**Background**

Builders of machine control cabinets need a single-phase control isolation transformer. It takes two phases of the factory supply and feeds contactor coils, lamps and small power supplies at 230 V, kept separate from the mains. A fitter mounts and wires it inside the cabinet. Breakers are fitted outside the transformer.

**Goals**

- Supply of 380, 400 or 420 V, 50 to 60 Hz; output of 630 VA, continuous.
- At nominal supply, output within 5% of 230 V at full load, hot, from each supply voltage; no more than 253 V idle.
- The output's midpoint can be earthed.
- No more than 60 W of heat at full load and nominal supply.
- Each connection takes two copper wires of 0.5 to 4 mm², stripped or ferruled over 10 to 12 mm, and never needs retightening.
- A 4 mm² wire holds against 60 N for a minute. Releasing a wire takes no more than 40 N on a screwdriver.
- A 2 mm probe can prove each connection dead; a 12 mm test finger touches nothing live.

**Constraints**

- 20,000 a year.
- At most 170 mm wide, 125 mm deep, 160 mm high and 8.5 kg.
- Mounts with four M6 screws at 122 x 86 mm, driven from the front of the mounting plate.
- The earth lead ends in a receptacle for a 6.3 x 0.8 mm tab (IEC 61210). Earth path: 0.1 ohm at most.
- Air at 40 °C; the supply may run 10% high. Winding temperatures to IEC 61558.
- Input to output: reinforced insulation, 8.4 mm creepage, 4.5 kV test. Bare live metal to earth and between poles: 5.5 mm clearance, 6.3 mm creepage.
- The maker is a transformer works with its own press and moulding shops. Its winding machines turn a mandrel; none can thread wire through a closed ring.

## Design

### What the load asks of iron and copper

Full load is 630 / 230 = 2.74 A out. With losses, the 380 V supply gives about 1.8 A. The winders need an open mandrel, so the coil is wound apart and the core closes round it afterwards: an E stack and an I stack.

| Choice | Taken | Alternative | Why it loses |
|---|---|---|---|
| Core | EI 150, 47.5 mm stack | EI 120 | The same iron area times window area needs a 93 mm stack; with 32.5 mm of terminals on each side it is 158 mm deep |
| | | a 174 mm core | Over the 170 mm width |
| Flux | 1.38 T | 1.1 T, same turns | Needs a 60 mm stack: 1.35 kg more iron, over 8.5 kg |
| Windings | one over the other | side by side | Leakage goes roughly with depth over length: 17/59 becomes 59/17, some twelve times as much, and coils are an inductive load |
| Terminals | beside the top yoke | on top of it | 131.5 mm to the core's top plus a 35.5 mm housing is 167 mm |
| Clamping | springs | screws | Screws need retightening |
| Mounting | one plate under the core | angles bolted through the core | More pieces, and an earth path that depends on bolts |

### Turns, wire and the heat budget

Net iron in the centre leg is 50 x 47.5 x 0.96 = 2,280 mm². With 600 turns for 420 V, a turn gives 0.70 V, and 0.70 / (4.44 x 50 x 0.00228) = 1.38 T; at 60 Hz it falls to 1.15 T, so 50 Hz governs. Taps at 543 and 571 turns take 380 and 400 V.

The secondary has 342 turns: 239 V idle, with its centre tap at turn 171. Hot, it has about 2.4 ohm, and the primary 5.9 ohm on the 380 V tap. Together they drop about 13 V at the output, which leaves 226 V.

Wires of 0.81 and 1.12 mm lose about 19 and 18 W hot. The iron adds 18 W (5.2 kg at 3.4 W/kg), 55 W in all. With 0.71 and 1.0 mm wire the sum would be about 65 W, over the budget.

### Keeping 420 V out of the control circuit

A 4.5 mm margin of tape fills both ends of each winding, and 0.6 mm of film lies between the windings. Creepage from copper to copper is 4.5 + 0.6 + 4.5 = 9.6 mm. Input terminals stand behind the core and output terminals in front. Leads run in PTFE sleeve through slots in the bobbin's upper flange, with film under the slots.

### Seven poles, each with two springs

Four input and three output poles are alike, on a 15 mm pitch; the output row leaves one place empty. Each has three main parts:

- A **saddle** plugs into two pockets of the bobbin and pinches their outer wall.
- A U-shaped **current bar** takes both ends of each spring, so most of the clamping force stays in metal and does not creep away in plastic.
- A **housing** snaps over them once the lead is soldered, so the joint is open to the iron first and covered afterwards.

The spring is 0.5 x 5 mm strip. Its blade slopes down towards the wire, so a pull draws the edge in. Pressing a button 3.4 mm lays the spring on a rest in the saddle, which ends the stroke.

### Foot and earth path

The plate is a hat section, 105 mm deep. Its slots are 11.5 mm clear of the coil's flange, from their centres, so a driver comes straight down. The earth tab is welded to the I stack, that to the E stack, and that to the foot. The seams lie on the core's two outer sides. A loop through both encloses all three legs, whose fluxes cancel, so the seams drive no current from the main flux. The centre leg only butts.

### How 20,000 a year are made

| Pieces | Material | Process and what it asks |
|---|---|---|
| E and I stacks | electrical steel M400-50A | Progressive die with interlocks; the I comes out of the windows of two facing Es |
| Foot plate | galvanised steel DX51D | Blanked, formed, then pierced, so the slots keep their spacing |
| Earth tab | steel DC01, brass-plated | Progressive die; two raised weld projections |
| Bobbin | PA6-GF30 V0 | Moulded with two slides; draft, and pockets open at both ends |
| Windings | enamelled copper | Layer wound; rounded tube corners |
| Margins, barrier, wrap | insulating tape and film | Wound on the same machine |
| Two liners | polyester film | Die-cut, self-adhesive |
| Saddle, housing | PA6-GF30 V0 | Moulded; draft, slits beside the latches |
| Button | PBT-GF30 V0 | Moulded; one slide for its split |
| Current bar | brass C260, tinned | Progressive die; fork and test finger bent from one strip |
| Clamp spring | stainless spring steel 301 | Blanked, formed, stress relieved; bends of at least four thicknesses inside |

Bought in: wire, sleeve, tape, film, resin and solder.

### Order of assembly

1. Stick the output liner on the bobbin, then wind the primary with its margins.
2. Lay the primary's leads in their slots and stick the input liner under them. Wind barrier, secondary and wrap.
3. Weld foot to E stack and tab to I stack.
4. Slide the coil on the centre leg, clamp on the I stack and weld both seams.
5. Cap the earth blade, impregnate, cure and pull off the cap. The terminals come later, so resin cannot reach their springs.
6. Load the saddles with bars and springs, plug them in and solder the leads.
7. Snap the buttons into the housings and these over the saddles. Test.

### Check against the brief

| Target | Verdict |
|---|---|
| 230 V within 5% | Met by calculation: 226 V on the worst tap |
| 253 V idle | Met: 239 V |
| Earthed midpoint | Met: centre tap |
| 60 W | To be tested: 55 W by calculation on the 380 V tap, without what punching and welding add to the iron's loss; above 60 W, the wire must be thicker |
| Winding temperature | To be tested: estimated just under the 80 K of class B on the 380 V tap at 110% supply |
| 8.4 mm creepage | Met between the windings: 9.6 mm; at the leads it rests on sleeve and film, still to be proved |
| 4.5 kV | To be tested; the leads rely on sleeve and film |
| 5.5 and 6.3 mm at live metal | Met: 11.4 mm from bar to core, over 10 mm between poles round the skirts |
| Two wires of 0.5 to 4 mm² | To be tested: opening estimated at 3.1 mm |
| No retightening | To be tested: the springs follow the wire with 13 to 18 N, but an ageing test must show how much of that heat takes away |
| 60 N pull | To be tested: it rests on the blade's bite |
| 40 N release | To be tested: estimated 32 N without friction |
| 2 mm probe | Met on nominal sizes: the hole narrows from 2.2 to 2.1 mm; the mould's pin must allow for scatter |
| 12 mm finger | To be tested: gaps under the skirts, 8.7 mm at most, stop its body, but its tip is narrower; if that reaches a solder fork, the skirts must go deeper |
| Earth tab | Met: 6.3 x 0.8 mm |
| 0.1 ohm | To be tested |
| Size | Met: 150 x 112.5 x 144.8 mm |
| Mass | Met: 7.3 kg |
| M6 at 122 x 86 mm | Met: four slots, 7 mm wide, on those centres |
| 20,000 a year, mandrel winding | Mandrel winding met: the coil is wound apart. Dies and moulds suit 140,000 terminals a year; the hours for winding and soldering are still to be worked out |

Trade-offs, and points still open:

- **Heat margin.** The temperature estimate is good to about a tenth, so a heat run may ask for more copper.
- **Faults.** The transformer is not short-circuit proof. A breaker set to 1.8 A must protect it.
- **Half loads.** One half of the secondary carries 2.74 A (315 VA) at most, and the input breaker does not guard it. Each outer output line needs its own 2.74 A breaker.
- **Spring stress.** It is estimated at 1,420 MPa with the clamp open, hence strip of the 1,700 MPa grade. If it takes a set in the ageing test, the spring's leg must be longer.
- **Coined edges.** The bevels on the earth tab and spring need a coining station in their dies. Without one the edges stay square, which puts the 60 N pull and the receptacle's fit in doubt, so both dies must have it.

design.py (build123d, millimetres) builds the pieces and their assembly, and ends with product, the parts list, where each made piece names the folder of its shop programs. Its other words: bodies: what moves as one, the first standing still; joins: how the copies of a body hold; joints: a tree, each at 0 in the pose drawn; flexible: thin and springy; stops: copies that meet at the end of a range; springs: their two ends; order: each copy with the way it comes from, and how far; show: about six seconds of the product at work; in_place: wound, tied or threaded where it sits; yearly: how many are made in a year; spec: the ratings, loads, sizes and flows of such a product; harnesses: wires and cables with their ends, holds and runs, cut to length.

FILE: design.py
"""Control and isolating transformer, 630 VA, 380/400/420 V to 230 V, with push-in terminals."""
from math import cos, radians, sin, tan

from build123d import *


DRAFT, PLAY, FIT = 0.5, 0.1, 0.2  # FIT covers the scatter of two mouldings
LEAD_IN = 0.5
SLOPE = tan(radians(DRAFT))

# Core: EI 150 (IEC 60740); each stack is 91 interlocked sheets of 0.5 (stacking factor 0.96), drawn as one solid
CORE_W, STACK, CORE_HOLE = 150, 47.5, 8
LEG, TONGUE, WINDOW_H = CORE_W / 6, CORE_W / 3, CORE_W / 2
FACE = STACK / 2
BEAD_R, BEAD_W, BEAD_H = 1.2, 2, 0.4

# Foot: a hat section with slots for M6 at 122 x 86
FOOT_T, FOOT_H, FOOT_D, FOOT_BEND, FOOT_ANGLE = 1.52, 6.5, 105, 1.5, 55
SEAT_Y = FACE + 3.6
SOLE_Y = SEAT_Y + (FOOT_H - FOOT_T) / tan(radians(FOOT_ANGLE))
FIX_X, FIX_Y, FIX_W, FIX_L = 122, 86, 7, 13
CUT_X, CUT_W, CUT_IN, CUT_OUT = 26, 11, FACE - 6, FACE + 8.5
NOTCH, CUT_R, FOOT_CORNER = 3.5, 1, 3
JOINT_Z = FOOT_H + LEG + WINDOW_H

# Earth tab: flat quick-connect 6.3 x 0.8 (IEC 61210)
TAB_W, TAB_T, TAB_H, TAB_LEAD, TAB_HOLE, TAB_HOLE_Z = 6.3, 0.8, 11.2, 0.9, 1.7, 7.5
TAB_BASE_W, TAB_BASE_L, TAB_SHOULDER, TAB_BEVEL = 8, 10, 3, 10  # length of the base and angle of the tip's bevels
PROJECTION_D, PROJECTION_H, PROJECTION_YS = 1, 0.3, (4, 7.5)
TAB_AT = (-62.5, 6 - FACE, JOINT_Z + LEG + PROJECTION_H)

# Bobbin. On bobbin and terminals, Z counts from the E-I joint and Y outward from the core's face.
BORE_PLAY, TUBE_WALL, TUBE_R = 0.5, 2.2, 2.5  # EI 150 bobbin
FLANGE_W, FLANGE_Y, FLANGE_T, FLANGE_R, END_PLAY = 99, 28, 3, 12, 0.5
ROOT_Z, LOW_Z = -END_PLAY - FLANGE_T / 2, FLANGE_T / 2 - WINDOW_H  # the lower flange stands on the windows' floor
MID_Z, COIL_TOP = (ROOT_Z + LOW_Z) / 2, ROOT_Z - FLANGE_T / 2
PITCH, SLOTS, SLOT_W, FINGER_R = 7.5, 8, 3, 1.8
WALL_Y, WALL_T, WALL_W, WALL_TOP, WALL_R = 0.6, 1.4, 107.4, 22.3, 3
NECK_W, WING_Z, LEDGE_T, COLLAR_H = 88, 1, 1.3, 4
POCKETS, POCKET_W, POCKET_Y, POCKET_FACE, POCKET_Z, POCKET_TOP = 14, 6.3, 5.5, 6.5, 10, 20
RIBS, RIB_T, RIB_FACE, RIB_TIP, RIB_KNEE, RIB_R = 11, 1.6, 6.7, 24.5, 3.7, 5

# Coil: each surface's distance from the centre leg, and its bulge at front and rear, where sleeved leads cross the turns
OVER_TUBE, OVER_PRIMARY, OVER_BARRIER, OVER_SECONDARY = (TUBE_WALL, 0), (10.4, 1.5), (11, 1.5), (19.6, 3.2)
WRAP_T, LAP_H, LAP_Z = 0.35, 26, 2
LINER_T, LINER_W, LINER_NOTCH, LEAD_HOLE = 0.25, 70, 2, 3
MARGIN = 4.5  # 9.6 of creepage between the windings; reinforced insulation at 420 V (IEC 61558) needs 8.4
COIL_H = ROOT_Z - LOW_Z - FLANGE_T - LINER_T
WINDING_H = COIL_H - 2 * MARGIN
COIL_Z = JOINT_Z + MID_Z - LINER_T / 2
PRIMARY_TURNS, PRIMARY_WIRE = 600, 0.81  # AWG 20; 420 V, with taps at 543 and 571 turns for 380 and 400 V
SECONDARY_TURNS, SECONDARY_WIRE = 342, 1.12  # IEC 60317; 230 V loaded, with a centre tap at 171 turns
PRIMARY_AMPS, SECONDARY_AMPS = 1.8, 2.74
# Poles: x of the terminal, x and Y where its lead leaves the winding, and the lead's length
INPUTS = {"P0": (22.5, 18.75, 3.2, 30), "P380": (7.5, 3.75, 11, 24), "P400": (-7.5, -3.75, 11, 24), "P420": (-22.5, -18.75, 11, 24)}
OUTPUTS = {"S115": (-22.5, -18.75, 18, 21.5), "S0": (7.5, 3.75, 13.5, 23), "S230": (22.5, 18.75, 21.8, 21)}

# Terminal housing: one pole with two clamping points
HOOD_W, HOOD_WALL, HOOD_BACK, HOOD_FRONT, HOOD_Z, HOOD_TOP = 14.9, 1, 6.9, 32.5, 2.8, 38.3
STEP_Y, STEP_Z, STEP_CHAMFER, BACK_CHAMFER = 17, 33.8, 1.5, 0.8
SKIRT = [(HOOD_BACK, 8.2), (STEP_Y, 7), (24, HOOD_Z)]
FRONT_RIB_W, RECESS_Y, RECESS_Z, RECESS_RAMP = 6, 31.3, 28.7, 1.4
GROOVE_X, GROOVE_W, GROOVE_Y, NICK_W, NICK_H = 3.1, 5.2, 9.3, 1.6, 1
ENTRY_X, ENTRY_Y, ENTRY_D, TEST_Y, TEST_D = 3.4, 27.6, 5.6, 20.5, 2.2
FUNNEL_D, FUNNEL_Z, LIP_Y, LIP_Z = 5.2, 25.7, 28.9, 24.2  # a ferrule's collar stops at FUNNEL_Z
ROOF_Y, ROOF_Z, LAND_Z, CORING_W, CORING_Y = 24, 32.5, 20, 1.6, (22.4, 25)
LATCH_X, LATCH_Y, LATCH_T, LATCH_BARB, LATCH_LEAD = (1.4, 4), 9, 1.3, 0.6, 2.2
GUIDE_X, GUIDE_Y = 5.2, 9.6

# Current bar: a U that takes both ends of each spring, with a solder fork and a test finger
BAR_T, BAR_R, BAR_W, BAR_RELIEF, BAR_BACK, BAR_FRONT, BAR_FLOOR, BAR_HEEL = 1.2, 1, 12, 1, 12.6, 29, 14, 18.5
BAR_TOP = LIP_Z - FIT
TAIL_W, TAIL_Y, TAIL_END, TAIL_ROOT, TAIL_WINDOW = 3.8, 24.2, 7.5, 26.7, 18.8
FORK_W, FORK_L = 1.3, 3  # takes both wires of a tap loop, one over the other
TEST_W, TEST_END, TEST_ROOT = 1.8, 19.2, BAR_TOP - 2.5

# Clamp spring, for 0.5 to 4 mm2 stripped or ferruled 10 to 12 long: heel, loop, leg, a tread for the button, and blade
SPRING_T, SPRING_W, SPRING_X, SPRING_R, SPRING_HEEL, KNEE_R = 0.5, 5, 3.55, 2.5, 12.6, 2
LEG_ANGLE, LEG_L, TREAD_ANGLE, TREAD_L, BLADE_ANGLE, BLADE_BEVEL = 45, 6.1, 5, 3.4, 55, 20
LOOP_R, LOOP_Z = SPRING_R + SPRING_T, 27.8
LOOP_Y = BAR_BACK + LOOP_R

# Saddle: plugs into two bobbin pockets and carries bar and springs
SADDLE_W, SADDLE_Z, BRIDGE_Z, POST_Y, SHELF_Y, WEB_T, WEB_Z, TOE_Z = 12.2, 10.5, 23.6, 11.4, 18.5, 1.8, 16, 7
PRONG_W, PRONG_GAP, PRONG_BACK, PRONG_T, PRONG_TIP, PRONG_BARB = 13.2, 1.8, 2.3, 1.3, 6, 0.4
PEG_R, PEG_AT, HEEL_PEG_Z, REST_W, REST_H, REST_Y, REST_Z = 1.5, 0.8, 22, 5, 2.6, 21, 20.6
PIP_R, PIP_H, CRUSH = 0.6, 0.4, 0.05
LATCH_Z, POST_TOP = SADDLE_Z - PLAY, ROOF_Z - FIT

# Release button: its stroke lays the spring on its rest, which opens the clamp by 3
BUTTON_X, BUTTON_W, BUTTON_BACK, BUTTON_FRONT, BUTTON_SLOT = 3.9, 3.4, 19.2, 22.8, 1.2
NOSE_R, NOSE_ANGLE, STROKE, SPLIT_Z, BUTTON_BARB, BARB_Y, BARB_Z = 0.8, 70, 3.4, 30, 0.55, 21.5, 37.1
NOSE_Y = ROOF_Y - PLAY - NOSE_R


def span(u0, u1, v0, v1, mode=Mode.ADD):
    """A rectangle of the open sketch, by its sides."""
    Polygon((u0, v0), (u1, v0), (u1, v1), (u0, v1), align=None, mode=mode)


def drafted(width, y0, y1, z0, z1, xs=(0,)):
    """Blocks centred on xs that narrow by the draft from z0 to z1."""
    with BuildPart(mode=Mode.PRIVATE) as blocks:
        with BuildSketch(Plane.XY.offset(z0)):
            with Locations(*[(x, (y0 + y1) / 2) for x in xs]):
                Rectangle(width, y1 - y0)
        extrude(amount=z1 - z0, taper=DRAFT)
    return blocks.part


def bent_strip(middle, thickness, radius, width):
    """Sheet bent along a middle line in YZ."""
    with BuildPart(mode=Mode.PRIVATE) as strip:
        with BuildSketch(Plane.YZ):
            with BuildLine():
                FilletPolyline(*middle, radius=radius + thickness / 2)
            trace(line_width=thickness)
        extrude(amount=width / 2, both=True)
    return strip.part


def round_leg(distance, bulge):
    """The outline at a distance from the centre leg; its sides follow the tube's draft."""
    x, y = TONGUE / 2 + distance, FACE + distance + bulge
    end = x - y * SLOPE
    with BuildSketch(mode=Mode.PRIVATE) as outline:
        Polygon((x, 0), (end, y), (-end, y), (-x, 0), (-end, -y), (end, -y), align=None)
        fillet([v for v in outline.vertices() if abs(v.Y) > FACE], TUBE_R + distance + bulge - TUBE_WALL)
    return outline.sketch


def layer(inner, outer, height, poles=None):
    """A layer of the coil. Margins have passages: for the poles' leads above, for the resin below."""
    # turns of wire or tape are drawn as one ring
    with BuildPart(mode=Mode.PRIVATE) as ring:
        with BuildSketch():
            add(round_leg(*outer))
            add(round_leg(*inner), mode=Mode.SUBTRACT)
            if poles:
                with Locations(*[(x, FACE + y) for _, x, y, _ in poles.values()]):
                    Circle(LEAD_HOLE / 2, mode=Mode.SUBTRACT)
        extrude(amount=height / 2, both=True)
    return ring.part


def on_leg(angle, out, along):
    """A step (Y, Z) on a part of the spring that slopes down at this angle: out across it, then along it."""
    a = radians(angle)
    return Vector(out * sin(a) + along * cos(a), out * cos(a) - along * sin(a))


# The corners of the spring's middle line, from the loop's centre
LOOP = Vector(LOOP_Y, LOOP_Z)
LEG_ROOT = on_leg(LEG_ANGLE, SPRING_R + SPRING_T / 2, 0)
HOLLOW = LEG_ROOT + on_leg(LEG_ANGLE, 0, LEG_L)
KNEE = HOLLOW + on_leg(TREAD_ANGLE, 0, TREAD_L)
BLADE_L = (BAR_FRONT - (LOOP + KNEE + on_leg(BLADE_ANGLE, SPRING_T / 2, 0)).X) / cos(radians(BLADE_ANGLE))
# The button's nose lies on the tread
OVER_KNEE = LOOP + KNEE + on_leg(TREAD_ANGLE, SPRING_T / 2 + NOSE_R, 0)
NOSE = Vector(NOSE_Y, OVER_KNEE.Y + (OVER_KNEE.X - NOSE_Y) * tan(radians(TREAD_ANGLE)))


def core_section():
    """The closed core, with a weld nib sunk flush at each outer joint; the origin is on the joint."""
    with BuildSketch(mode=Mode.PRIVATE) as section:
        span(-CORE_W / 2, CORE_W / 2, -WINDOW_H - LEG, LEG)
        with GridLocations(CORE_W, 0, 2, 1):
            Rectangle(2 * BEAD_H, BEAD_W, mode=Mode.SUBTRACT)
        with GridLocations(CORE_W - 2 * BEAD_R, 0, 2, 1):
            Circle(BEAD_R)
        with Locations((0, -WINDOW_H / 2)):
            with GridLocations(TONGUE + LEG, 0, 2, 1):
                Rectangle(LEG, WINDOW_H, mode=Mode.SUBTRACT)
            with GridLocations(CORE_W - LEG, WINDOW_H + LEG, 2, 2):
                Circle(CORE_HOLE / 2, mode=Mode.SUBTRACT)
    return section.sketch


def make_e_stack():
    with BuildPart() as stack:
        with BuildSketch(Plane.XZ):
            add(core_section())
        extrude(amount=FACE, both=True)
        split(bisect_by=Plane.XY, keep=Keep.BOTTOM)
    return stack.part


def make_i_stack():
    with BuildPart() as stack:
        with BuildSketch(Plane.XZ):
            add(core_section())
        extrude(amount=FACE, both=True)
        split(bisect_by=Plane.XY, keep=Keep.TOP)
    return stack.part


def foot_section(width, depth):
    side = [(SEAT_Y, FOOT_H - FOOT_T / 2), (SOLE_Y, FOOT_T / 2), (depth / 2, FOOT_T / 2)]
    return bent_strip([(-y, z) for y, z in side[::-1]] + side, FOOT_T, FOOT_BEND, width)


def make_foot_plate():
    with BuildPart() as foot:
        add(foot_section(CORE_W, FOOT_D))
        with BuildSketch() as plan:
            RectangleRounded(CORE_W, FOOT_D, FOOT_CORNER)
            with GridLocations(CORE_W, FACE + CUT_OUT, 2, 2):
                Rectangle(2 * NOTCH, CUT_OUT - FACE, mode=Mode.SUBTRACT)
            with GridLocations(2 * CUT_X, CUT_IN + CUT_OUT, 2, 2):
                Rectangle(CUT_W, CUT_OUT - CUT_IN, mode=Mode.SUBTRACT)
            fillet(plan.vertices().filter_by_position(Axis.Y, -CUT_OUT - PLAY, CUT_OUT + PLAY), CUT_R)
            with GridLocations(FIX_X, FIX_Y, 2, 2):
                SlotOverall(FIX_L, FIX_W, rotation=90, mode=Mode.SUBTRACT)
        extrude(amount=FOOT_H, mode=Mode.INTERSECT)
    return foot.part


def make_earth_tab():
    with BuildPart() as tab:
        add(bent_strip([(TAB_BASE_L, TAB_T / 2), (TAB_T / 2, TAB_T / 2), (TAB_T / 2, TAB_H)], TAB_T, TAB_T, TAB_BASE_W))
        with BuildSketch(Plane.XZ) as blade:
            span(-TAB_W / 2, TAB_W / 2, 0, TAB_H)
            chamfer(blade.vertices().group_by(Axis.Y)[-1], TAB_LEAD)
            span(-TAB_BASE_W / 2, TAB_BASE_W / 2, 0, TAB_SHOULDER)
            with Locations((0, TAB_HOLE_Z)):
                Circle(TAB_HOLE / 2, mode=Mode.SUBTRACT)
        extrude(amount=-TAB_BASE_L, mode=Mode.INTERSECT)
        # both faces are bevelled at the tip, to spread the receptacle's rolls
        bevel = TAB_LEAD * tan(radians(TAB_BEVEL))
        with BuildSketch(Plane.YZ):
            span(0, TAB_T, TAB_H - TAB_LEAD, TAB_H)
            Polygon((0, TAB_H - TAB_LEAD), (TAB_T, TAB_H - TAB_LEAD), (TAB_T - bevel, TAB_H), (bevel, TAB_H),
                    align=None, mode=Mode.SUBTRACT)
        extrude(amount=TAB_W, both=True, mode=Mode.SUBTRACT)
        # two embossed weld projections; they collapse in welding, but are drawn whole
        for z, mode in ((0, Mode.ADD), (TAB_T, Mode.SUBTRACT)):
            with Locations(*[(0, y, z - PROJECTION_H / 2) for y in PROJECTION_YS]):
                Cone(PROJECTION_D / 2, PROJECTION_D / 2 + PROJECTION_H, PROJECTION_H, mode=mode)
    return tab.part


def make_bobbin():
    root = FACE + WALL_Y + WALL_T / 2
    wall = (FACE + WALL_Y, FACE + WALL_Y + WALL_T)
    row = POCKETS * PITCH
    with BuildPart() as bobbin:
        # ribs that sweep from the pockets down on to the fingers
        with BuildSketch(Plane.YZ) as rib:
            Polygon((root, ROOT_Z), (FACE + RIB_TIP, ROOT_Z), (FACE + RIB_FACE, RIB_KNEE),
                    (FACE + RIB_FACE, POCKET_TOP), (root, POCKET_TOP), align=None)
            fillet(rib.vertices().group_by(Axis.Y)[1], RIB_R)
        extrude(amount=row / 2, both=True)
        with BuildSketch(Plane.XZ.offset(-root)):
            with GridLocations(PITCH, 0, RIBS, 1):
                Rectangle(RIB_T, 2 * WALL_TOP)
        extrude(amount=-RIB_TIP, taper=DRAFT, mode=Mode.INTERSECT)
        # short ribs and a ledge on each wing
        with BuildSketch(Plane.XZ.offset(-root)):
            for x in (row / 2 - PITCH, row / 2):
                span(x - RIB_T / 2, x + RIB_T / 2, WING_Z, WALL_TOP)
            span(NECK_W / 2, row / 2, WING_Z, WING_Z + LEDGE_T)
            mirror(about=Plane.YZ)
        extrude(amount=root - FACE - RIB_FACE, taper=DRAFT)
        split(bisect_by=Plane.XY.offset(POCKET_TOP), keep=Keep.BOTTOM)
        # terminal pockets, open at both ends
        with BuildSketch(Plane.YZ):
            span(root, FACE + POCKET_FACE, POCKET_Z, POCKET_TOP)
        extrude(amount=row / 2, both=True)
        pockets = [(i + 0.5) * PITCH - row / 2 for i in range(POCKETS)]
        add(drafted(POCKET_W, FACE, FACE + POCKET_Y, POCKET_TOP, POCKET_Z, pockets), mode=Mode.SUBTRACT)
        # wall against the I stack, and collar against the E stack
        add(drafted(WALL_W, *wall, WING_Z, WALL_TOP))
        fillet(bobbin.edges().group_by(Axis.Z)[-1].filter_by(Axis.Y), WALL_R)
        with BuildSketch(Plane.YZ):
            span(*wall, ROOT_Z, WING_Z)
        extrude(amount=NECK_W / 2, both=True)
        add(drafted(NECK_W, *wall, LOW_Z, LOW_Z - COLLAR_H))
        # flanges; lead slots part the upper one into fingers
        with BuildSketch(Plane.XZ):
            with Locations((0, ROOT_Z), (0, LOW_Z)):
                Rectangle(FLANGE_W, FLANGE_T)
        extrude(amount=-FACE - FLANGE_Y, taper=DRAFT)
        fillet(bobbin.edges().filter_by(Axis.Z).group_by(Axis.Y)[-1], FLANGE_R)
        with BuildSketch(Plane.XZ.offset(-FACE - FLANGE_Y)):
            with Locations((0, ROOT_Z)), GridLocations(PITCH, 0, SLOTS, 1):
                Rectangle(SLOT_W, FLANGE_T + WING_Z)
        extrude(amount=FLANGE_Y - TUBE_WALL, taper=DRAFT, mode=Mode.SUBTRACT)
        fillet(bobbin.edges().filter_by(Axis.Z).group_by(Axis.Y)[-1], FINGER_R)
        mirror(about=Plane.XZ)
        # tube, cored from both ends
        with BuildSketch(Plane.XY.offset(MID_Z)):
            add(round_leg(*OVER_TUBE))
        extrude(amount=ROOT_Z - MID_Z, both=True)
        with BuildSketch(Plane.XY.offset(MID_Z)):
            Rectangle(TONGUE + BORE_PLAY, STACK + BORE_PLAY)
        extrude(amount=WINDOW_H / 2, both=True, taper=-DRAFT, mode=Mode.SUBTRACT)
    return bobbin.part


def make_input_liner():
    """Self-adhesive film under the rear lead slots: it keeps the primary's leads off the secondary."""
    with BuildPart() as film:
        with BuildSketch():
            span(-LINER_W / 2, LINER_W / 2, FACE + sum(OVER_PRIMARY), FACE + FLANGE_Y)
        extrude(amount=LINER_T / 2, both=True)
    return film.part


def make_output_liner():
    """Self-adhesive film under the front lead slots: it keeps the secondary's leads off the primary."""
    with BuildPart() as film:
        with BuildSketch():
            span(-LINER_W / 2, LINER_W / 2, FACE + TUBE_WALL, FACE + FLANGE_Y)
            for _, x, y, _ in OUTPUTS.values():  # open notches, into which the leads are laid
                SlotCenterPoint((x, FACE + FLANGE_Y), (x, FACE + y), LINER_NOTCH, mode=Mode.SUBTRACT)
        extrude(amount=LINER_T / 2, both=True)
    return film.part


def make_primary_winding():
    return layer(OVER_TUBE, OVER_PRIMARY, WINDING_H)


def make_primary_margin():
    return layer(OVER_TUBE, OVER_PRIMARY, MARGIN, INPUTS)


def make_barrier():
    return layer(OVER_PRIMARY, OVER_BARRIER, COIL_H)


def make_secondary_winding():
    return layer(OVER_BARRIER, OVER_SECONDARY, WINDING_H)


def make_secondary_margin():
    return layer(OVER_BARRIER, OVER_SECONDARY, MARGIN, OUTPUTS)


def make_outer_wrap():
    distance, bulge = OVER_SECONDARY
    with BuildPart() as wrap:
        add(layer(OVER_SECONDARY, (distance + WRAP_T, bulge), COIL_H))
        with Locations((0, 0, LAP_Z)):  # the middle lap lies over the other two
            add(layer(OVER_SECONDARY, (distance + 2 * WRAP_T, bulge), LAP_H))
    return wrap.part


def make_terminal_housing():
    inside = HOOD_W - 2 * HOOD_WALL
    back_wall = GROOVE_Y - (STEP_Z - HOOD_Z) * SLOPE + LATCH_T
    front_wall, land = HOOD_FRONT - HOOD_WALL, BAR_FRONT + BAR_T + FIT
    barb_y, tip = LATCH_Y - LATCH_BARB, LATCH_Z - LATCH_LEAD
    # the chamber's front steps down: it backs the buttons' noses, covers the bar's edge with a lip, and backs the bar
    with BuildPart() as chamber:
        add(drafted(inside, back_wall, front_wall, HOOD_Z, ROOF_Z))
        with BuildSketch(Plane.YZ):
            Polygon((front_wall, ROOF_Z), (ROOF_Y, ROOF_Z), (ROOF_Y + (ROOF_Z - FUNNEL_Z) * SLOPE, FUNNEL_Z), (LIP_Y, FUNNEL_Z),
                    (LIP_Y, LIP_Z), (land, LIP_Z), (land + PLAY, LAND_Z), (front_wall, LAND_Z - 3 * HOOD_WALL), align=None)
        extrude(amount=HOOD_W, both=True, mode=Mode.SUBTRACT)
    with BuildPart() as hood:
        # stepped body with its skirt, a rib between the front recesses and two grooves behind
        add(drafted(HOOD_W, HOOD_BACK, HOOD_FRONT, HOOD_Z, HOOD_TOP))
        with BuildSketch(Plane.YZ):
            Polygon(*SKIRT, (HOOD_FRONT, HOOD_Z), (HOOD_FRONT, RECESS_Z - RECESS_RAMP), (RECESS_Y, RECESS_Z),
                    (RECESS_Y - PLAY, HOOD_TOP), (STEP_Y + STEP_CHAMFER, HOOD_TOP),
                    (STEP_Y + PLAY, HOOD_TOP - STEP_CHAMFER), (STEP_Y, STEP_Z),
                    (HOOD_BACK + BACK_CHAMFER, STEP_Z), (HOOD_BACK, STEP_Z - BACK_CHAMFER), align=None)
        extrude(amount=HOOD_W, both=True, mode=Mode.INTERSECT)
        add(drafted(FRONT_RIB_W, ENTRY_Y, HOOD_FRONT, HOOD_Z, HOOD_TOP))
        add(drafted(GROOVE_W, 0, GROOVE_Y, STEP_Z, LATCH_Z, (-GROOVE_X, GROOVE_X)), mode=Mode.SUBTRACT)
        add(chamber.part, mode=Mode.SUBTRACT)
        add(drafted(CORING_W, *CORING_Y, FUNNEL_Z, HOOD_TOP - HOOD_WALL), mode=Mode.SUBTRACT)
        # three slits free two barbed latches in the back wall
        slit = inside / 2 - LATCH_X[1]
        for width, xs in ((2 * LATCH_X[0], (0,)), (slit, ((slit - inside) / 2, (inside - slit) / 2))):
            add(drafted(width, 0, STEP_Y, HOOD_Z, BRIDGE_Z, xs), mode=Mode.SUBTRACT)
        with BuildSketch(Plane.YZ):
            Polygon((0, HOOD_Z), (STEP_Y, HOOD_Z), (STEP_Y, tip), (GROOVE_Y, tip),
                    (barb_y, LATCH_Z - LATCH_BARB), (barb_y, LATCH_Z), (0, LATCH_Z), align=None)
        extrude(amount=LATCH_X[1] + slit / 2, both=True, mode=Mode.SUBTRACT)
        # guides that run behind the saddle's post
        guide = (GUIDE_X + inside / 2 + FIT) / 2
        add(drafted(2 * (guide - GUIDE_X), GUIDE_Y, POST_Y, ROOF_Z, SADDLE_Z, (-guide, guide)))
        # entries for wires up to 4 mm2 (IEC 60999), with a funnel in the lip
        with Locations((-ENTRY_X, ENTRY_Y, FUNNEL_Z), (ENTRY_X, ENTRY_Y, FUNNEL_Z)):
            Cone(FUNNEL_D / 2, ENTRY_D / 2, HOOD_TOP - FUNNEL_Z, align=(Align.CENTER, Align.CENTER, Align.MIN), mode=Mode.SUBTRACT)
            Cone(FUNNEL_D / 2 - FUNNEL_Z + LIP_Z, FUNNEL_D / 2, FUNNEL_Z - LIP_Z,
                 align=(Align.CENTER, Align.CENTER, Align.MAX), mode=Mode.SUBTRACT)
        # button shafts, each with grooves for the barbs and a nick behind it, and the test hole
        shafts = (-BUTTON_X, BUTTON_X)
        add(drafted(BUTTON_W + 2 * FIT, BUTTON_BACK - FIT, BUTTON_FRONT + FIT, HOOD_TOP, ROOF_Z, shafts), mode=Mode.SUBTRACT)
        add(drafted(BUTTON_W + 2 * (BUTTON_BARB + FIT), BARB_Y - FIT, BUTTON_FRONT + FIT, HOOD_TOP, BARB_Z - STROKE - FIT - PLAY, shafts),
            mode=Mode.SUBTRACT)
        add(drafted(NICK_W, STEP_Y, BUTTON_BACK, HOOD_TOP, HOOD_TOP - NICK_H, shafts), mode=Mode.SUBTRACT)
        with BuildSketch(Plane.XY.offset(HOOD_TOP)):
            with Locations((0, TEST_Y)):
                Circle(TEST_D / 2)
        extrude(amount=ROOF_Z - HOOD_TOP, taper=DRAFT, mode=Mode.SUBTRACT)
    return hood.part


def make_terminal_saddle():
    barb_z, shelf, finger = POCKET_Z - PLAY, BAR_FLOOR - BAR_T, BAR_TOP - BAR_T - PLAY
    slot_end, web_front = BAR_BACK + BAR_R - PLAY, BAR_FRONT - FIT
    low, high, middle = (SADDLE_Z + shelf) / 2, POST_TOP - 2 * PIP_R, BRIDGE_Z - PIP_R - PLAY
    bead = PIP_R - CRUSH
    with BuildPart() as saddle:
        with BuildSketch(Plane.YZ) as body:
            # back plate, bridge and shelf
            span(RIB_FACE, LATCH_Y, SADDLE_Z, BRIDGE_Z)
            chamfer(body.vertices().group_by(Axis.Y)[0].sort_by(Axis.X)[0], LEAD_IN)
            span(POCKET_Y - PRONG_T, RIB_FACE, POCKET_TOP, BRIDGE_Z)
            span(POST_Y, SHELF_Y, SADDLE_Z, shelf)
            # the post reaches over the springs' loops, which bear on it when a wire is pulled
            span(POST_Y, LOOP_Y, LOOP_Z, POST_TOP)
            with Locations(LOOP):
                Circle(LOOP_R + PLAY, mode=Mode.SUBTRACT)
            span(POST_Y, BAR_BACK - PLAY, BAR_HEEL + FIT, LOOP_Z)
        extrude(amount=SADDLE_W / 2, both=True, taper=DRAFT)
        # crush beads: two on the housing's guides, and one between them on the roots of its latches
        with BuildSketch(Plane.YZ):
            with Locations(*[(POST_Y - (ROOF_Z - z + GUIDE_X) * SLOPE + bead, z) for z in (low, high)],
                           (GROOVE_Y - (STEP_Z - middle - LATCH_X[0]) * SLOPE - bead, middle)):
                Circle(PIP_R)
        extrude(amount=SADDLE_W / 2, both=True, taper=DRAFT)
        # barbed prong: it pinches the pocket's wall against the back plate, and is thickest where it takes a pull on the wire
        with BuildSketch(Plane.YZ):
            Polygon((POCKET_Y - PRONG_T, PRONG_TIP), (POCKET_Y - PRONG_BARB, PRONG_TIP), (POCKET_Y + PRONG_BARB, barb_z - PRONG_BARB),
                    (POCKET_Y + PRONG_BARB, barb_z), (POCKET_Y, barb_z), (POCKET_Y, BRIDGE_Z), (PRONG_BACK, BRIDGE_Z),
                    (PRONG_BACK, POCKET_TOP), (POCKET_Y - PRONG_T, barb_z), align=None)
        extrude(amount=PRONG_W / 2, both=True, taper=DRAFT)
        # web between the two clamps: its toe leads on to the bobbin's rib, it centres the bar, and it keeps clear of the solder fork
        with BuildSketch(Plane.YZ):
            Polygon((RIB_FACE, BRIDGE_Z), (RIB_FACE, TOE_Z + 4 * LEAD_IN), (RIB_FACE + LEAD_IN, TOE_Z), (LATCH_Y, TOE_Z),
                    (slot_end, SADDLE_Z), (slot_end, BAR_FLOOR + PLAY), (SHELF_Y - 2 * LEAD_IN, BAR_FLOOR + PLAY), (TEST_Y, WEB_Z),
                    (web_front, WEB_Z), (web_front, finger - BAR_R), (web_front - BAR_R, finger), (TEST_END - FIT, finger),
                    (TEST_END - FIT, LOOP_Z + PEG_R), (LOOP_Y, POST_TOP), (POST_Y, POST_TOP), (POST_Y, BRIDGE_Z), align=None)
        extrude(amount=WEB_T / 2, both=True, taper=DRAFT)
        # pegs under the springs' loops and before their heels, with lead-ins
        with BuildPart(mode=Mode.PRIVATE) as peg:
            Cone(PEG_R, PEG_R - BAR_W / 2 * SLOPE, BAR_W / 2, align=(Align.CENTER, Align.CENTER, Align.MIN))
            chamfer(peg.edges().sort_by(Axis.Z)[-1], LEAD_IN)
            mirror(about=Plane.XY)
        for at in (LOOP + on_leg(LEG_ANGLE, SPRING_R - PEG_R, PEG_AT), Vector(BAR_BACK + SPRING_T + PLAY + PEG_R, HEEL_PEG_Z)):
            add(Plane.YZ * Location(at) * peg.part)
        # rests on which the springs' treads end the buttons' stroke
        with BuildSketch(Plane.YZ):
            with Locations((REST_Y, REST_Z)):
                SlotOverall(REST_W, REST_H)
        extrude(amount=BAR_W / 2, both=True, taper=DRAFT)
        # crush pips on the sides of the pockets and of the housing
        pips = [((PITCH + POCKET_W) / 2 - (POCKET_TOP - z) * SLOPE, POCKET_Y - PIP_R - FIT, z) for z in (POCKET_Z + 2, POCKET_TOP - 1)]
        pips += [(HOOD_W / 2 - HOOD_WALL - (z - HOOD_Z) * SLOPE, BAR_BACK, z) for z in (low, high)]
        for side in (-1, 1):
            with Locations(*[Location((side * (x + CRUSH - PIP_H / 2), y, z), (0, side * 90, 0)) for x, y, z in pips]):
                Cone(PIP_R, PIP_R - PIP_H, PIP_H)
        # the prong is forked round the wall between two pockets
        with BuildSketch(Plane.YZ):
            span(0, RIB_FACE - PLAY, PRONG_TIP, POCKET_TOP)
        extrude(amount=PRONG_GAP / 2, both=True, mode=Mode.SUBTRACT)
    return saddle.part


def make_current_bar():
    back, front, floor = BAR_BACK - BAR_T / 2, BAR_FRONT + BAR_T / 2, BAR_FLOOR - BAR_T / 2
    tail, finger = TAIL_Y + BAR_T / 2, BAR_TOP - BAR_T / 2
    with BuildPart() as bar:
        add(bent_strip([(back, BAR_HEEL), (back, floor), (front, floor), (front, BAR_TOP)], BAR_T, BAR_R, BAR_W))
        # the back wall is slotted for the saddle's web
        with BuildSketch():
            span(-WEB_T / 2 - PLAY, WEB_T / 2 + PLAY, 0, BAR_BACK + BAR_R)
        extrude(amount=BAR_HEEL, mode=Mode.SUBTRACT)
        # the test finger is cut from the front wall and bent back under the test hole
        with BuildSketch(Plane.XZ.offset(-front)):
            span(-TEST_W / 2 - BAR_RELIEF, TEST_W / 2 + BAR_RELIEF, TEST_ROOT, BAR_TOP)
        extrude(amount=BAR_T, both=True, mode=Mode.SUBTRACT)
        add(bent_strip([(front, TEST_ROOT), (front, finger), (TEST_END, finger)], BAR_T, BAR_R, TEST_W))
        # the solder fork is cut from the floor and bent down, over 5 from any plastic
        with BuildSketch(Plane.XY.offset(floor)):
            span(-TAIL_W / 2 - BAR_RELIEF, TAIL_W / 2 + BAR_RELIEF, TAIL_WINDOW, TAIL_ROOT)
        extrude(amount=BAR_T, both=True, mode=Mode.SUBTRACT)
        add(bent_strip([(TAIL_ROOT, floor), (tail, floor), (tail, TAIL_END)], BAR_T, BAR_R, TAIL_W))
        with BuildSketch(Plane.XZ.offset(-tail)):
            with Locations((0, TAIL_END)):
                SlotOverall(2 * FORK_L, FORK_W, rotation=90)
        extrude(amount=BAR_T, both=True, mode=Mode.SUBTRACT)
    return bar.part


def make_clamp_spring():
    middle = SPRING_R + SPRING_T / 2
    edge = KNEE + on_leg(BLADE_ANGLE, SPRING_T / 2, BLADE_L)
    with BuildPart() as spring:
        with BuildSketch(Plane.YZ):
            with BuildLine():
                Line((-middle, -SPRING_HEEL), (-middle, 0))
                ThreePointArc((-middle, 0), (0, middle), LEG_ROOT)
                FilletPolyline(LEG_ROOT, HOLLOW, KNEE, KNEE + on_leg(BLADE_ANGLE, 0, BLADE_L), radius=KNEE_R + SPRING_T / 2)
            trace(line_width=SPRING_T)
            with Locations(Location(edge, -BLADE_ANGLE - BLADE_BEVEL)):  # bevelled, to bite into a wire that is pulled
                span(0, SPRING_T, -2 * SPRING_T, SPRING_T, mode=Mode.SUBTRACT)
        extrude(amount=SPRING_W / 2, both=True)
    return spring.part


def make_release_button():
    heel, front = NOSE - on_leg(NOSE_ANGLE, NOSE_R, 0), NOSE_Y + NOSE_R
    side, barb = BUTTON_W / 2, BUTTON_W / 2 + BUTTON_BARB
    with BuildPart() as button:
        with BuildSketch(Plane.YZ):
            Polygon((BUTTON_BACK, HOOD_TOP), (BUTTON_BACK, heel.Y + (heel.X - BUTTON_BACK) * tan(radians(NOSE_ANGLE))),
                    heel, (front, NOSE.Y), (front, ROOF_Z), (BUTTON_FRONT, ROOF_Z), (BUTTON_FRONT, HOOD_TOP), align=None)
            with Locations(NOSE):
                Circle(NOSE_R)
            with Locations(((BUTTON_BACK + BUTTON_FRONT) / 2, HOOD_TOP)):
                Rectangle(BUTTON_SLOT, BUTTON_SLOT, mode=Mode.SUBTRACT)  # for a screwdriver's blade
        extrude(amount=side, both=True)
        # the head is split into two barbed cheeks, which snap into the housing from below and keep the button there
        with BuildSketch(Plane.XZ.offset(-BUTTON_FRONT)):
            Polygon((-barb, BARB_Z), (barb, BARB_Z), (barb, BARB_Z + FIT), (side, HOOD_TOP), (-side, HOOD_TOP),
                    (-barb, BARB_Z + FIT), align=None)
        extrude(amount=BUTTON_FRONT - BARB_Y)
        add(drafted(BUTTON_SLOT, STEP_Y, ENTRY_Y, HOOD_TOP, SPLIT_Z), mode=Mode.SUBTRACT)
    return button.part


# The input row stands behind the core, the output terminals in front of it
TERMINALS = ([Location((x, FACE, JOINT_Z)) for x, *_ in INPUTS.values()]
             + [Location((x, -FACE, JOINT_Z), (0, 0, 180)) for x, *_ in OUTPUTS.values()])
MARGIN_ZS = (COIL_Z - (COIL_H - MARGIN) / 2, COIL_Z + (COIL_H - MARGIN) / 2)
LINER_Z = JOINT_Z + COIL_TOP - LINER_T / 2

if __name__ == "__main__":
    housing, saddle, bar = make_terminal_housing(), make_terminal_saddle(), make_current_bar()
    spring, button = make_clamp_spring(), make_release_button()
    primary_margin, secondary_margin = make_primary_margin(), make_secondary_margin()
    assembly = Compound(children=[
        Location((0, 0, 0)) * make_foot_plate(),  # Foot plate-1
        Location((0, 0, JOINT_Z)) * make_e_stack(),  # E stack-1
        Location((0, 0, JOINT_Z)) * make_i_stack(),  # I stack-1
        Location(TAB_AT) * make_earth_tab(),  # Earth tab-1
        Location((0, 0, JOINT_Z)) * make_bobbin(),  # Bobbin-1
        Location((0, 0, LINER_Z), (DRAFT, 0, 0)) * make_input_liner(),  # Input liner-1
        Location((0, 0, LINER_Z), (180 - DRAFT, 0, 0)) * make_output_liner(),  # Output liner-1
        Location((0, 0, COIL_Z)) * make_primary_winding(),  # Primary winding-1
        *[Location((0, 0, z)) * primary_margin for z in MARGIN_ZS],  # Primary margin
        Location((0, 0, COIL_Z)) * make_barrier(),  # Barrier-1
        Location((0, 0, COIL_Z)) * make_secondary_winding(),  # Secondary winding-1
        *[Location((0, 0, z), (180, 0, 0)) * secondary_margin for z in MARGIN_ZS],  # Secondary margin
        Location((0, 0, COIL_Z)) * make_outer_wrap(),  # Outer wrap-1
        *[place * saddle for place in TERMINALS],  # Terminal saddle
        *[place * bar for place in TERMINALS],  # Current bar
        *[place * Location((x, LOOP_Y, LOOP_Z)) * spring for place in TERMINALS for x in (-SPRING_X, SPRING_X)],  # Clamp spring
        *[place * Location((x, 0, 0)) * button for place in TERMINALS for x in (-BUTTON_X, BUTTON_X)],  # Release button
        *[place * housing for place in TERMINALS],  # Terminal housing
    ])

POLES = {n: 1 if n <= len(INPUTS) else -1 for n in range(1, len(TERMINALS) + 1)}  # terminal: its side of the core
CLAMPS = {k: (k + 1) // 2 for k in range(1, 2 * len(TERMINALS) + 1)}  # clamp: its terminal
WOUND = ["Primary margin-1", "Primary margin-2", "Primary winding-1", "Barrier-1",
         "Secondary margin-1", "Secondary margin-2", "Secondary winding-1", "Outer wrap-1"]
UP = [0, 0, 1]


def on_terminal(n, *point):
    return list((TERMINALS[n - 1] * Location(point)).position)


def leads(name, winding, poles, first, wire, amps):
    """A winding's own ends and taps, sleeved, led up through the slots and soldered into the forks."""
    harness = {"name": name, "after": f"@contact {first}", "ends": {}, "runs": [], "wires": []}
    for n, (net, (terminal_x, x, y, length)) in enumerate(poles.items(), first):
        side = POLES[n]
        harness["ends"][f"{net} coil"] = {"on": winding, "by": "lead", "at": [x, side * (FACE + y), COIL_Z + WINDING_H / 2], "out": UP}
        harness["ends"][f"{net} tail"] = {"on": f"Current bar-{n}", "by": "solder", "out": [0, -side, -1], "after": f"@contact {n}",
                                          "at": [terminal_x, side * (FACE + TAIL_Y), JOINT_Z + TAIL_END + FORK_L - FORK_W / 2]}
        harness["runs"].append([f"{net} coil", length, f"{net} tail"])
        harness["wires"].append([net, f"{net} coil.1", f"{net} tail.1", wire, amps])
    return harness


product = {
    "name": "Control and isolating transformer 630 VA",
    "yearly": 20000,
    "pieces": {
        "Foot plate": {"folder": "foot_plate", "material": "galvanised steel DX51D", "finish": "zinc steel"},
        "E stack": {"folder": "e_stack", "material": "electrical steel M400-50A", "finish": "steel"},
        "I stack": {"folder": "i_stack", "material": "electrical steel M400-50A", "finish": "steel"},
        "Earth tab": {"folder": "earth_tab", "material": "steel DC01", "finish": "brass"},  # brass-plated
        "Bobbin": {"folder": "bobbin", "material": "PA6-GF30 V0", "finish": "white plastic"},
        "Input liner": {"folder": "input_liner", "material": "polyester film", "finish": "white plastic"},
        "Output liner": {"folder": "output_liner", "material": "polyester film", "finish": "white plastic"},
        "Primary winding": {"folder": "primary_winding", "material": "copper winding", "finish": "copper"},
        "Primary margin": {"folder": "primary_margin", "material": "insulation winding", "finish": "white plastic"},
        "Barrier": {"folder": "barrier", "material": "insulation winding", "finish": "#e6dca0 plastic"},
        "Secondary winding": {"folder": "secondary_winding", "material": "copper winding", "finish": "copper"},
        "Secondary margin": {"folder": "secondary_margin", "material": "insulation winding", "finish": "white plastic"},
        "Outer wrap": {"folder": "outer_wrap", "material": "insulation winding", "finish": "black fabric"},
        "Terminal saddle": {"folder": "terminal_saddle", "material": "PA6-GF30 V0", "finish": "#3a3b3f plastic"},
        "Current bar": {"folder": "current_bar", "material": "brass C260", "finish": "tin"},
        "Clamp spring": {"folder": "clamp_spring", "material": "stainless spring steel 301", "finish": "stainless steel", "flexible": True},
        "Release button": {"folder": "release_button", "material": "PBT-GF30 V0", "finish": "#f0a050 plastic"},
        "Terminal housing": {"folder": "terminal_housing", "material": "PA6-GF30 V0", "finish": "#3a3b3f plastic"},
    },
    "bodies": {"frame": ["Foot plate-1"], **{f"button {k}": [f"Release button-{k}"] for k in CLAMPS}},
    "joins": [
        ["E stack-1", "Foot plate-1", "weld"],  # TIG, across the stack at both ends; the beads are not drawn
        ["I stack-1", "E stack-1", "weld"],  # TIG without filler, along the two outer nibs; the centre leg only butts
        ["Earth tab-1", "I stack-1", "weld"],  # by capacitor discharge, on two projections under its base
        *[[copy, "Bobbin-1", "glue"] for copy in ("Input liner-1", "Output liner-1")],  # by their own adhesive
        # every other "glue" is the resin with which coil and welded core are impregnated together
        ["Bobbin-1", "E stack-1", "glue"],
        *[[copy, "Bobbin-1", "glue"] for copy in WOUND[:3]],
        *[[copy, "Barrier-1", "glue"] for copy in ["Primary winding-1"] + WOUND[4:7]],
        ["Outer wrap-1", "Secondary winding-1", "glue"],
        *[[f"Terminal saddle-{n}", "Bobbin-1", "snap"] for n in POLES],
        *[[f"Terminal housing-{n}", f"Terminal saddle-{n}", "snap"] for n in POLES],
        *[[f"Release button-{k}", f"Terminal housing-{n}", "snap"] for k, n in CLAMPS.items()],  # captive, and free to slide
    ],
    "joints": [{"name": f"release {k}", "type": "slide", "on": "frame", "moves": f"button {k}", "axis": [0, 0, -1], "range": [0, STROKE],
                "at": on_terminal(n, (-1) ** k * BUTTON_X, NOSE_Y, HOOD_TOP)} for k, n in CLAMPS.items()],
    # each spring bends along its whole length; it presses the wire with 13 to 18 N, and the bottomed button with 32 N
    "springs": [{"copy": f"Clamp spring-{k}", "from": ["frame", on_terminal(n, (-1) ** k * SPRING_X, BAR_BACK, LOOP_Z - SPRING_HEEL)],
                 "to": [f"button {k}", on_terminal(n, (-1) ** k * SPRING_X, NOSE_Y, NOSE.Y - NOSE_R)]} for k, n in CLAMPS.items()],
    # at the stroke's other end the button stops on the saddle's rest, with the spring's tread between them
    "stops": [{"joint": f"release {k}", "at": 0, "between": [f"Release button-{k}", f"Terminal housing-{n}"]} for k, n in CLAMPS.items()],
    # the leads are the windings' own enamelled wire (doubled at the taps) in PTFE sleeve, not hook-up wire
    "harnesses": [leads("Primary leads", "Primary winding-1", INPUTS, 1, "0.52 mm2 PTFE white", PRIMARY_AMPS),
                  leads("Secondary leads", "Secondary winding-1", OUTPUTS, len(INPUTS) + 1, "1 mm2 PTFE white", SECONDARY_AMPS)],
    "order": [
        {"group": "coil", "steps": [
            {"put": ["Bobbin-1"]},
            {"put": ["Output liner-1"], "path": [[0, 0, -5], [0, -30, 0]]},
            *[{"put": [copy], "in_place": "wound"} for copy in WOUND[:3]],
            {"put": ["Input liner-1"], "path": [[0, 0, -5], [0, 30, 0]]},  # once the primary's leads lie in their slots
            *[{"put": [copy], "in_place": "wound"} for copy in WOUND[3:]]]},
        {"group": "yoke", "steps": [{"put": ["I stack-1"]}, {"put": ["Earth tab-1"], "from": UP, "travel": 10}]},
        *[{"group": f"contact {n}", "steps": [
            {"put": [f"Terminal saddle-{n}"]},
            {"put": [f"Current bar-{n}"], "from": [0, side, 0], "travel": 20},
            {"put": [f"Clamp spring-{2 * n - 1}"], "from": [-side, 0, 0], "travel": 10},
            {"put": [f"Clamp spring-{2 * n}"], "from": [side, 0, 0], "travel": 10}]} for n, side in POLES.items()],
        *[{"group": f"hood {n}", "steps": [
            {"put": [f"Terminal housing-{n}"]},
            {"put": [f"Release button-{2 * n - 1}", f"Release button-{2 * n}"], "from": [0, 0, -1], "travel": 40}]} for n in POLES],
        {"put": ["Foot plate-1"]},
        {"put": ["E stack-1"], "from": UP, "travel": 10},
        {"put": ["@coil"], "from": UP, "travel": 85},
        {"put": ["@yoke"], "from": UP, "travel": 30},
        # the earth blade is capped, the unit impregnated and cured, and the cap pulled off, with no steps of their own
        *[{"put": [f"@contact {n}"], "from": UP, "travel": 35} for n in POLES],
        *[{"put": [f"@hood {n}"], "from": UP, "travel": 40} for n in POLES],
    ],
    "show": [{"move": {f"release {k}": to for k in clamps}, "seconds": 1}
             for clamps in ((1, 5), (11, 13), (9, 12, 14)) for to in (STROKE, 0)],
    # Class I, open, for a cabinet: the fitter's earth lead goes on the tab, and an outside breaker set to 1.8 A protects it.
    # The centre tap is for earthing the output's midpoint. A load on one half may draw 2.74 A (315 VA) at most,
    # so the fitter puts a breaker set to that current in each outer line.
    # "watts" is the rated output in VA, and "ka" the secondary's own short-circuit current
    "spec": {"volts": 400, "amps": PRIMARY_AMPS, "hz": 50, "watts": 630, "ka": 0.05, "watts_lost": 53, "cooling": "AN", "ip": 0,
             "size": [CORE_W, 2 * (FACE + HOOD_FRONT), JOINT_Z + HOOD_TOP], "grams": 7300,
             "loads": [{"on": "Terminal saddle-5", "newtons": 60, "way": UP,  # a minute's pull on a 4 mm2 wire, through the spring's loop
                        "at": on_terminal(5, SPRING_X, LOOP_Y, LOOP_Z + LOOP_R + PLAY)},
                       {"on": "Current bar-7", "newtons": 60, "way": UP,  # the same pull where the wire is clamped
                        "at": on_terminal(7, ENTRY_X, BAR_FRONT, BAR_HEEL)},
                       {"on": "Terminal saddle-6", "newtons": 100, "way": [0, 0, -1],  # a screwdriver bottoms the button
                        "at": on_terminal(6, BUTTON_X, REST_Y + (REST_W - REST_H) / 2, REST_Z + REST_H / 2)},
                       {"on": "Earth tab-1", "newtons": 80, "way": [0, 0, -1]}],  # pushing the receptacle on
             "mates": [["E stack-1", "EI core 150"], ["Bobbin-1", "EI bobbin 150", [0, 0, JOINT_Z], [0, 0, -1]],
                       ["Foot plate-1", "holes 122 x 86"], ["Earth tab-1", "tab 6.3 x 0.8"]]},
}
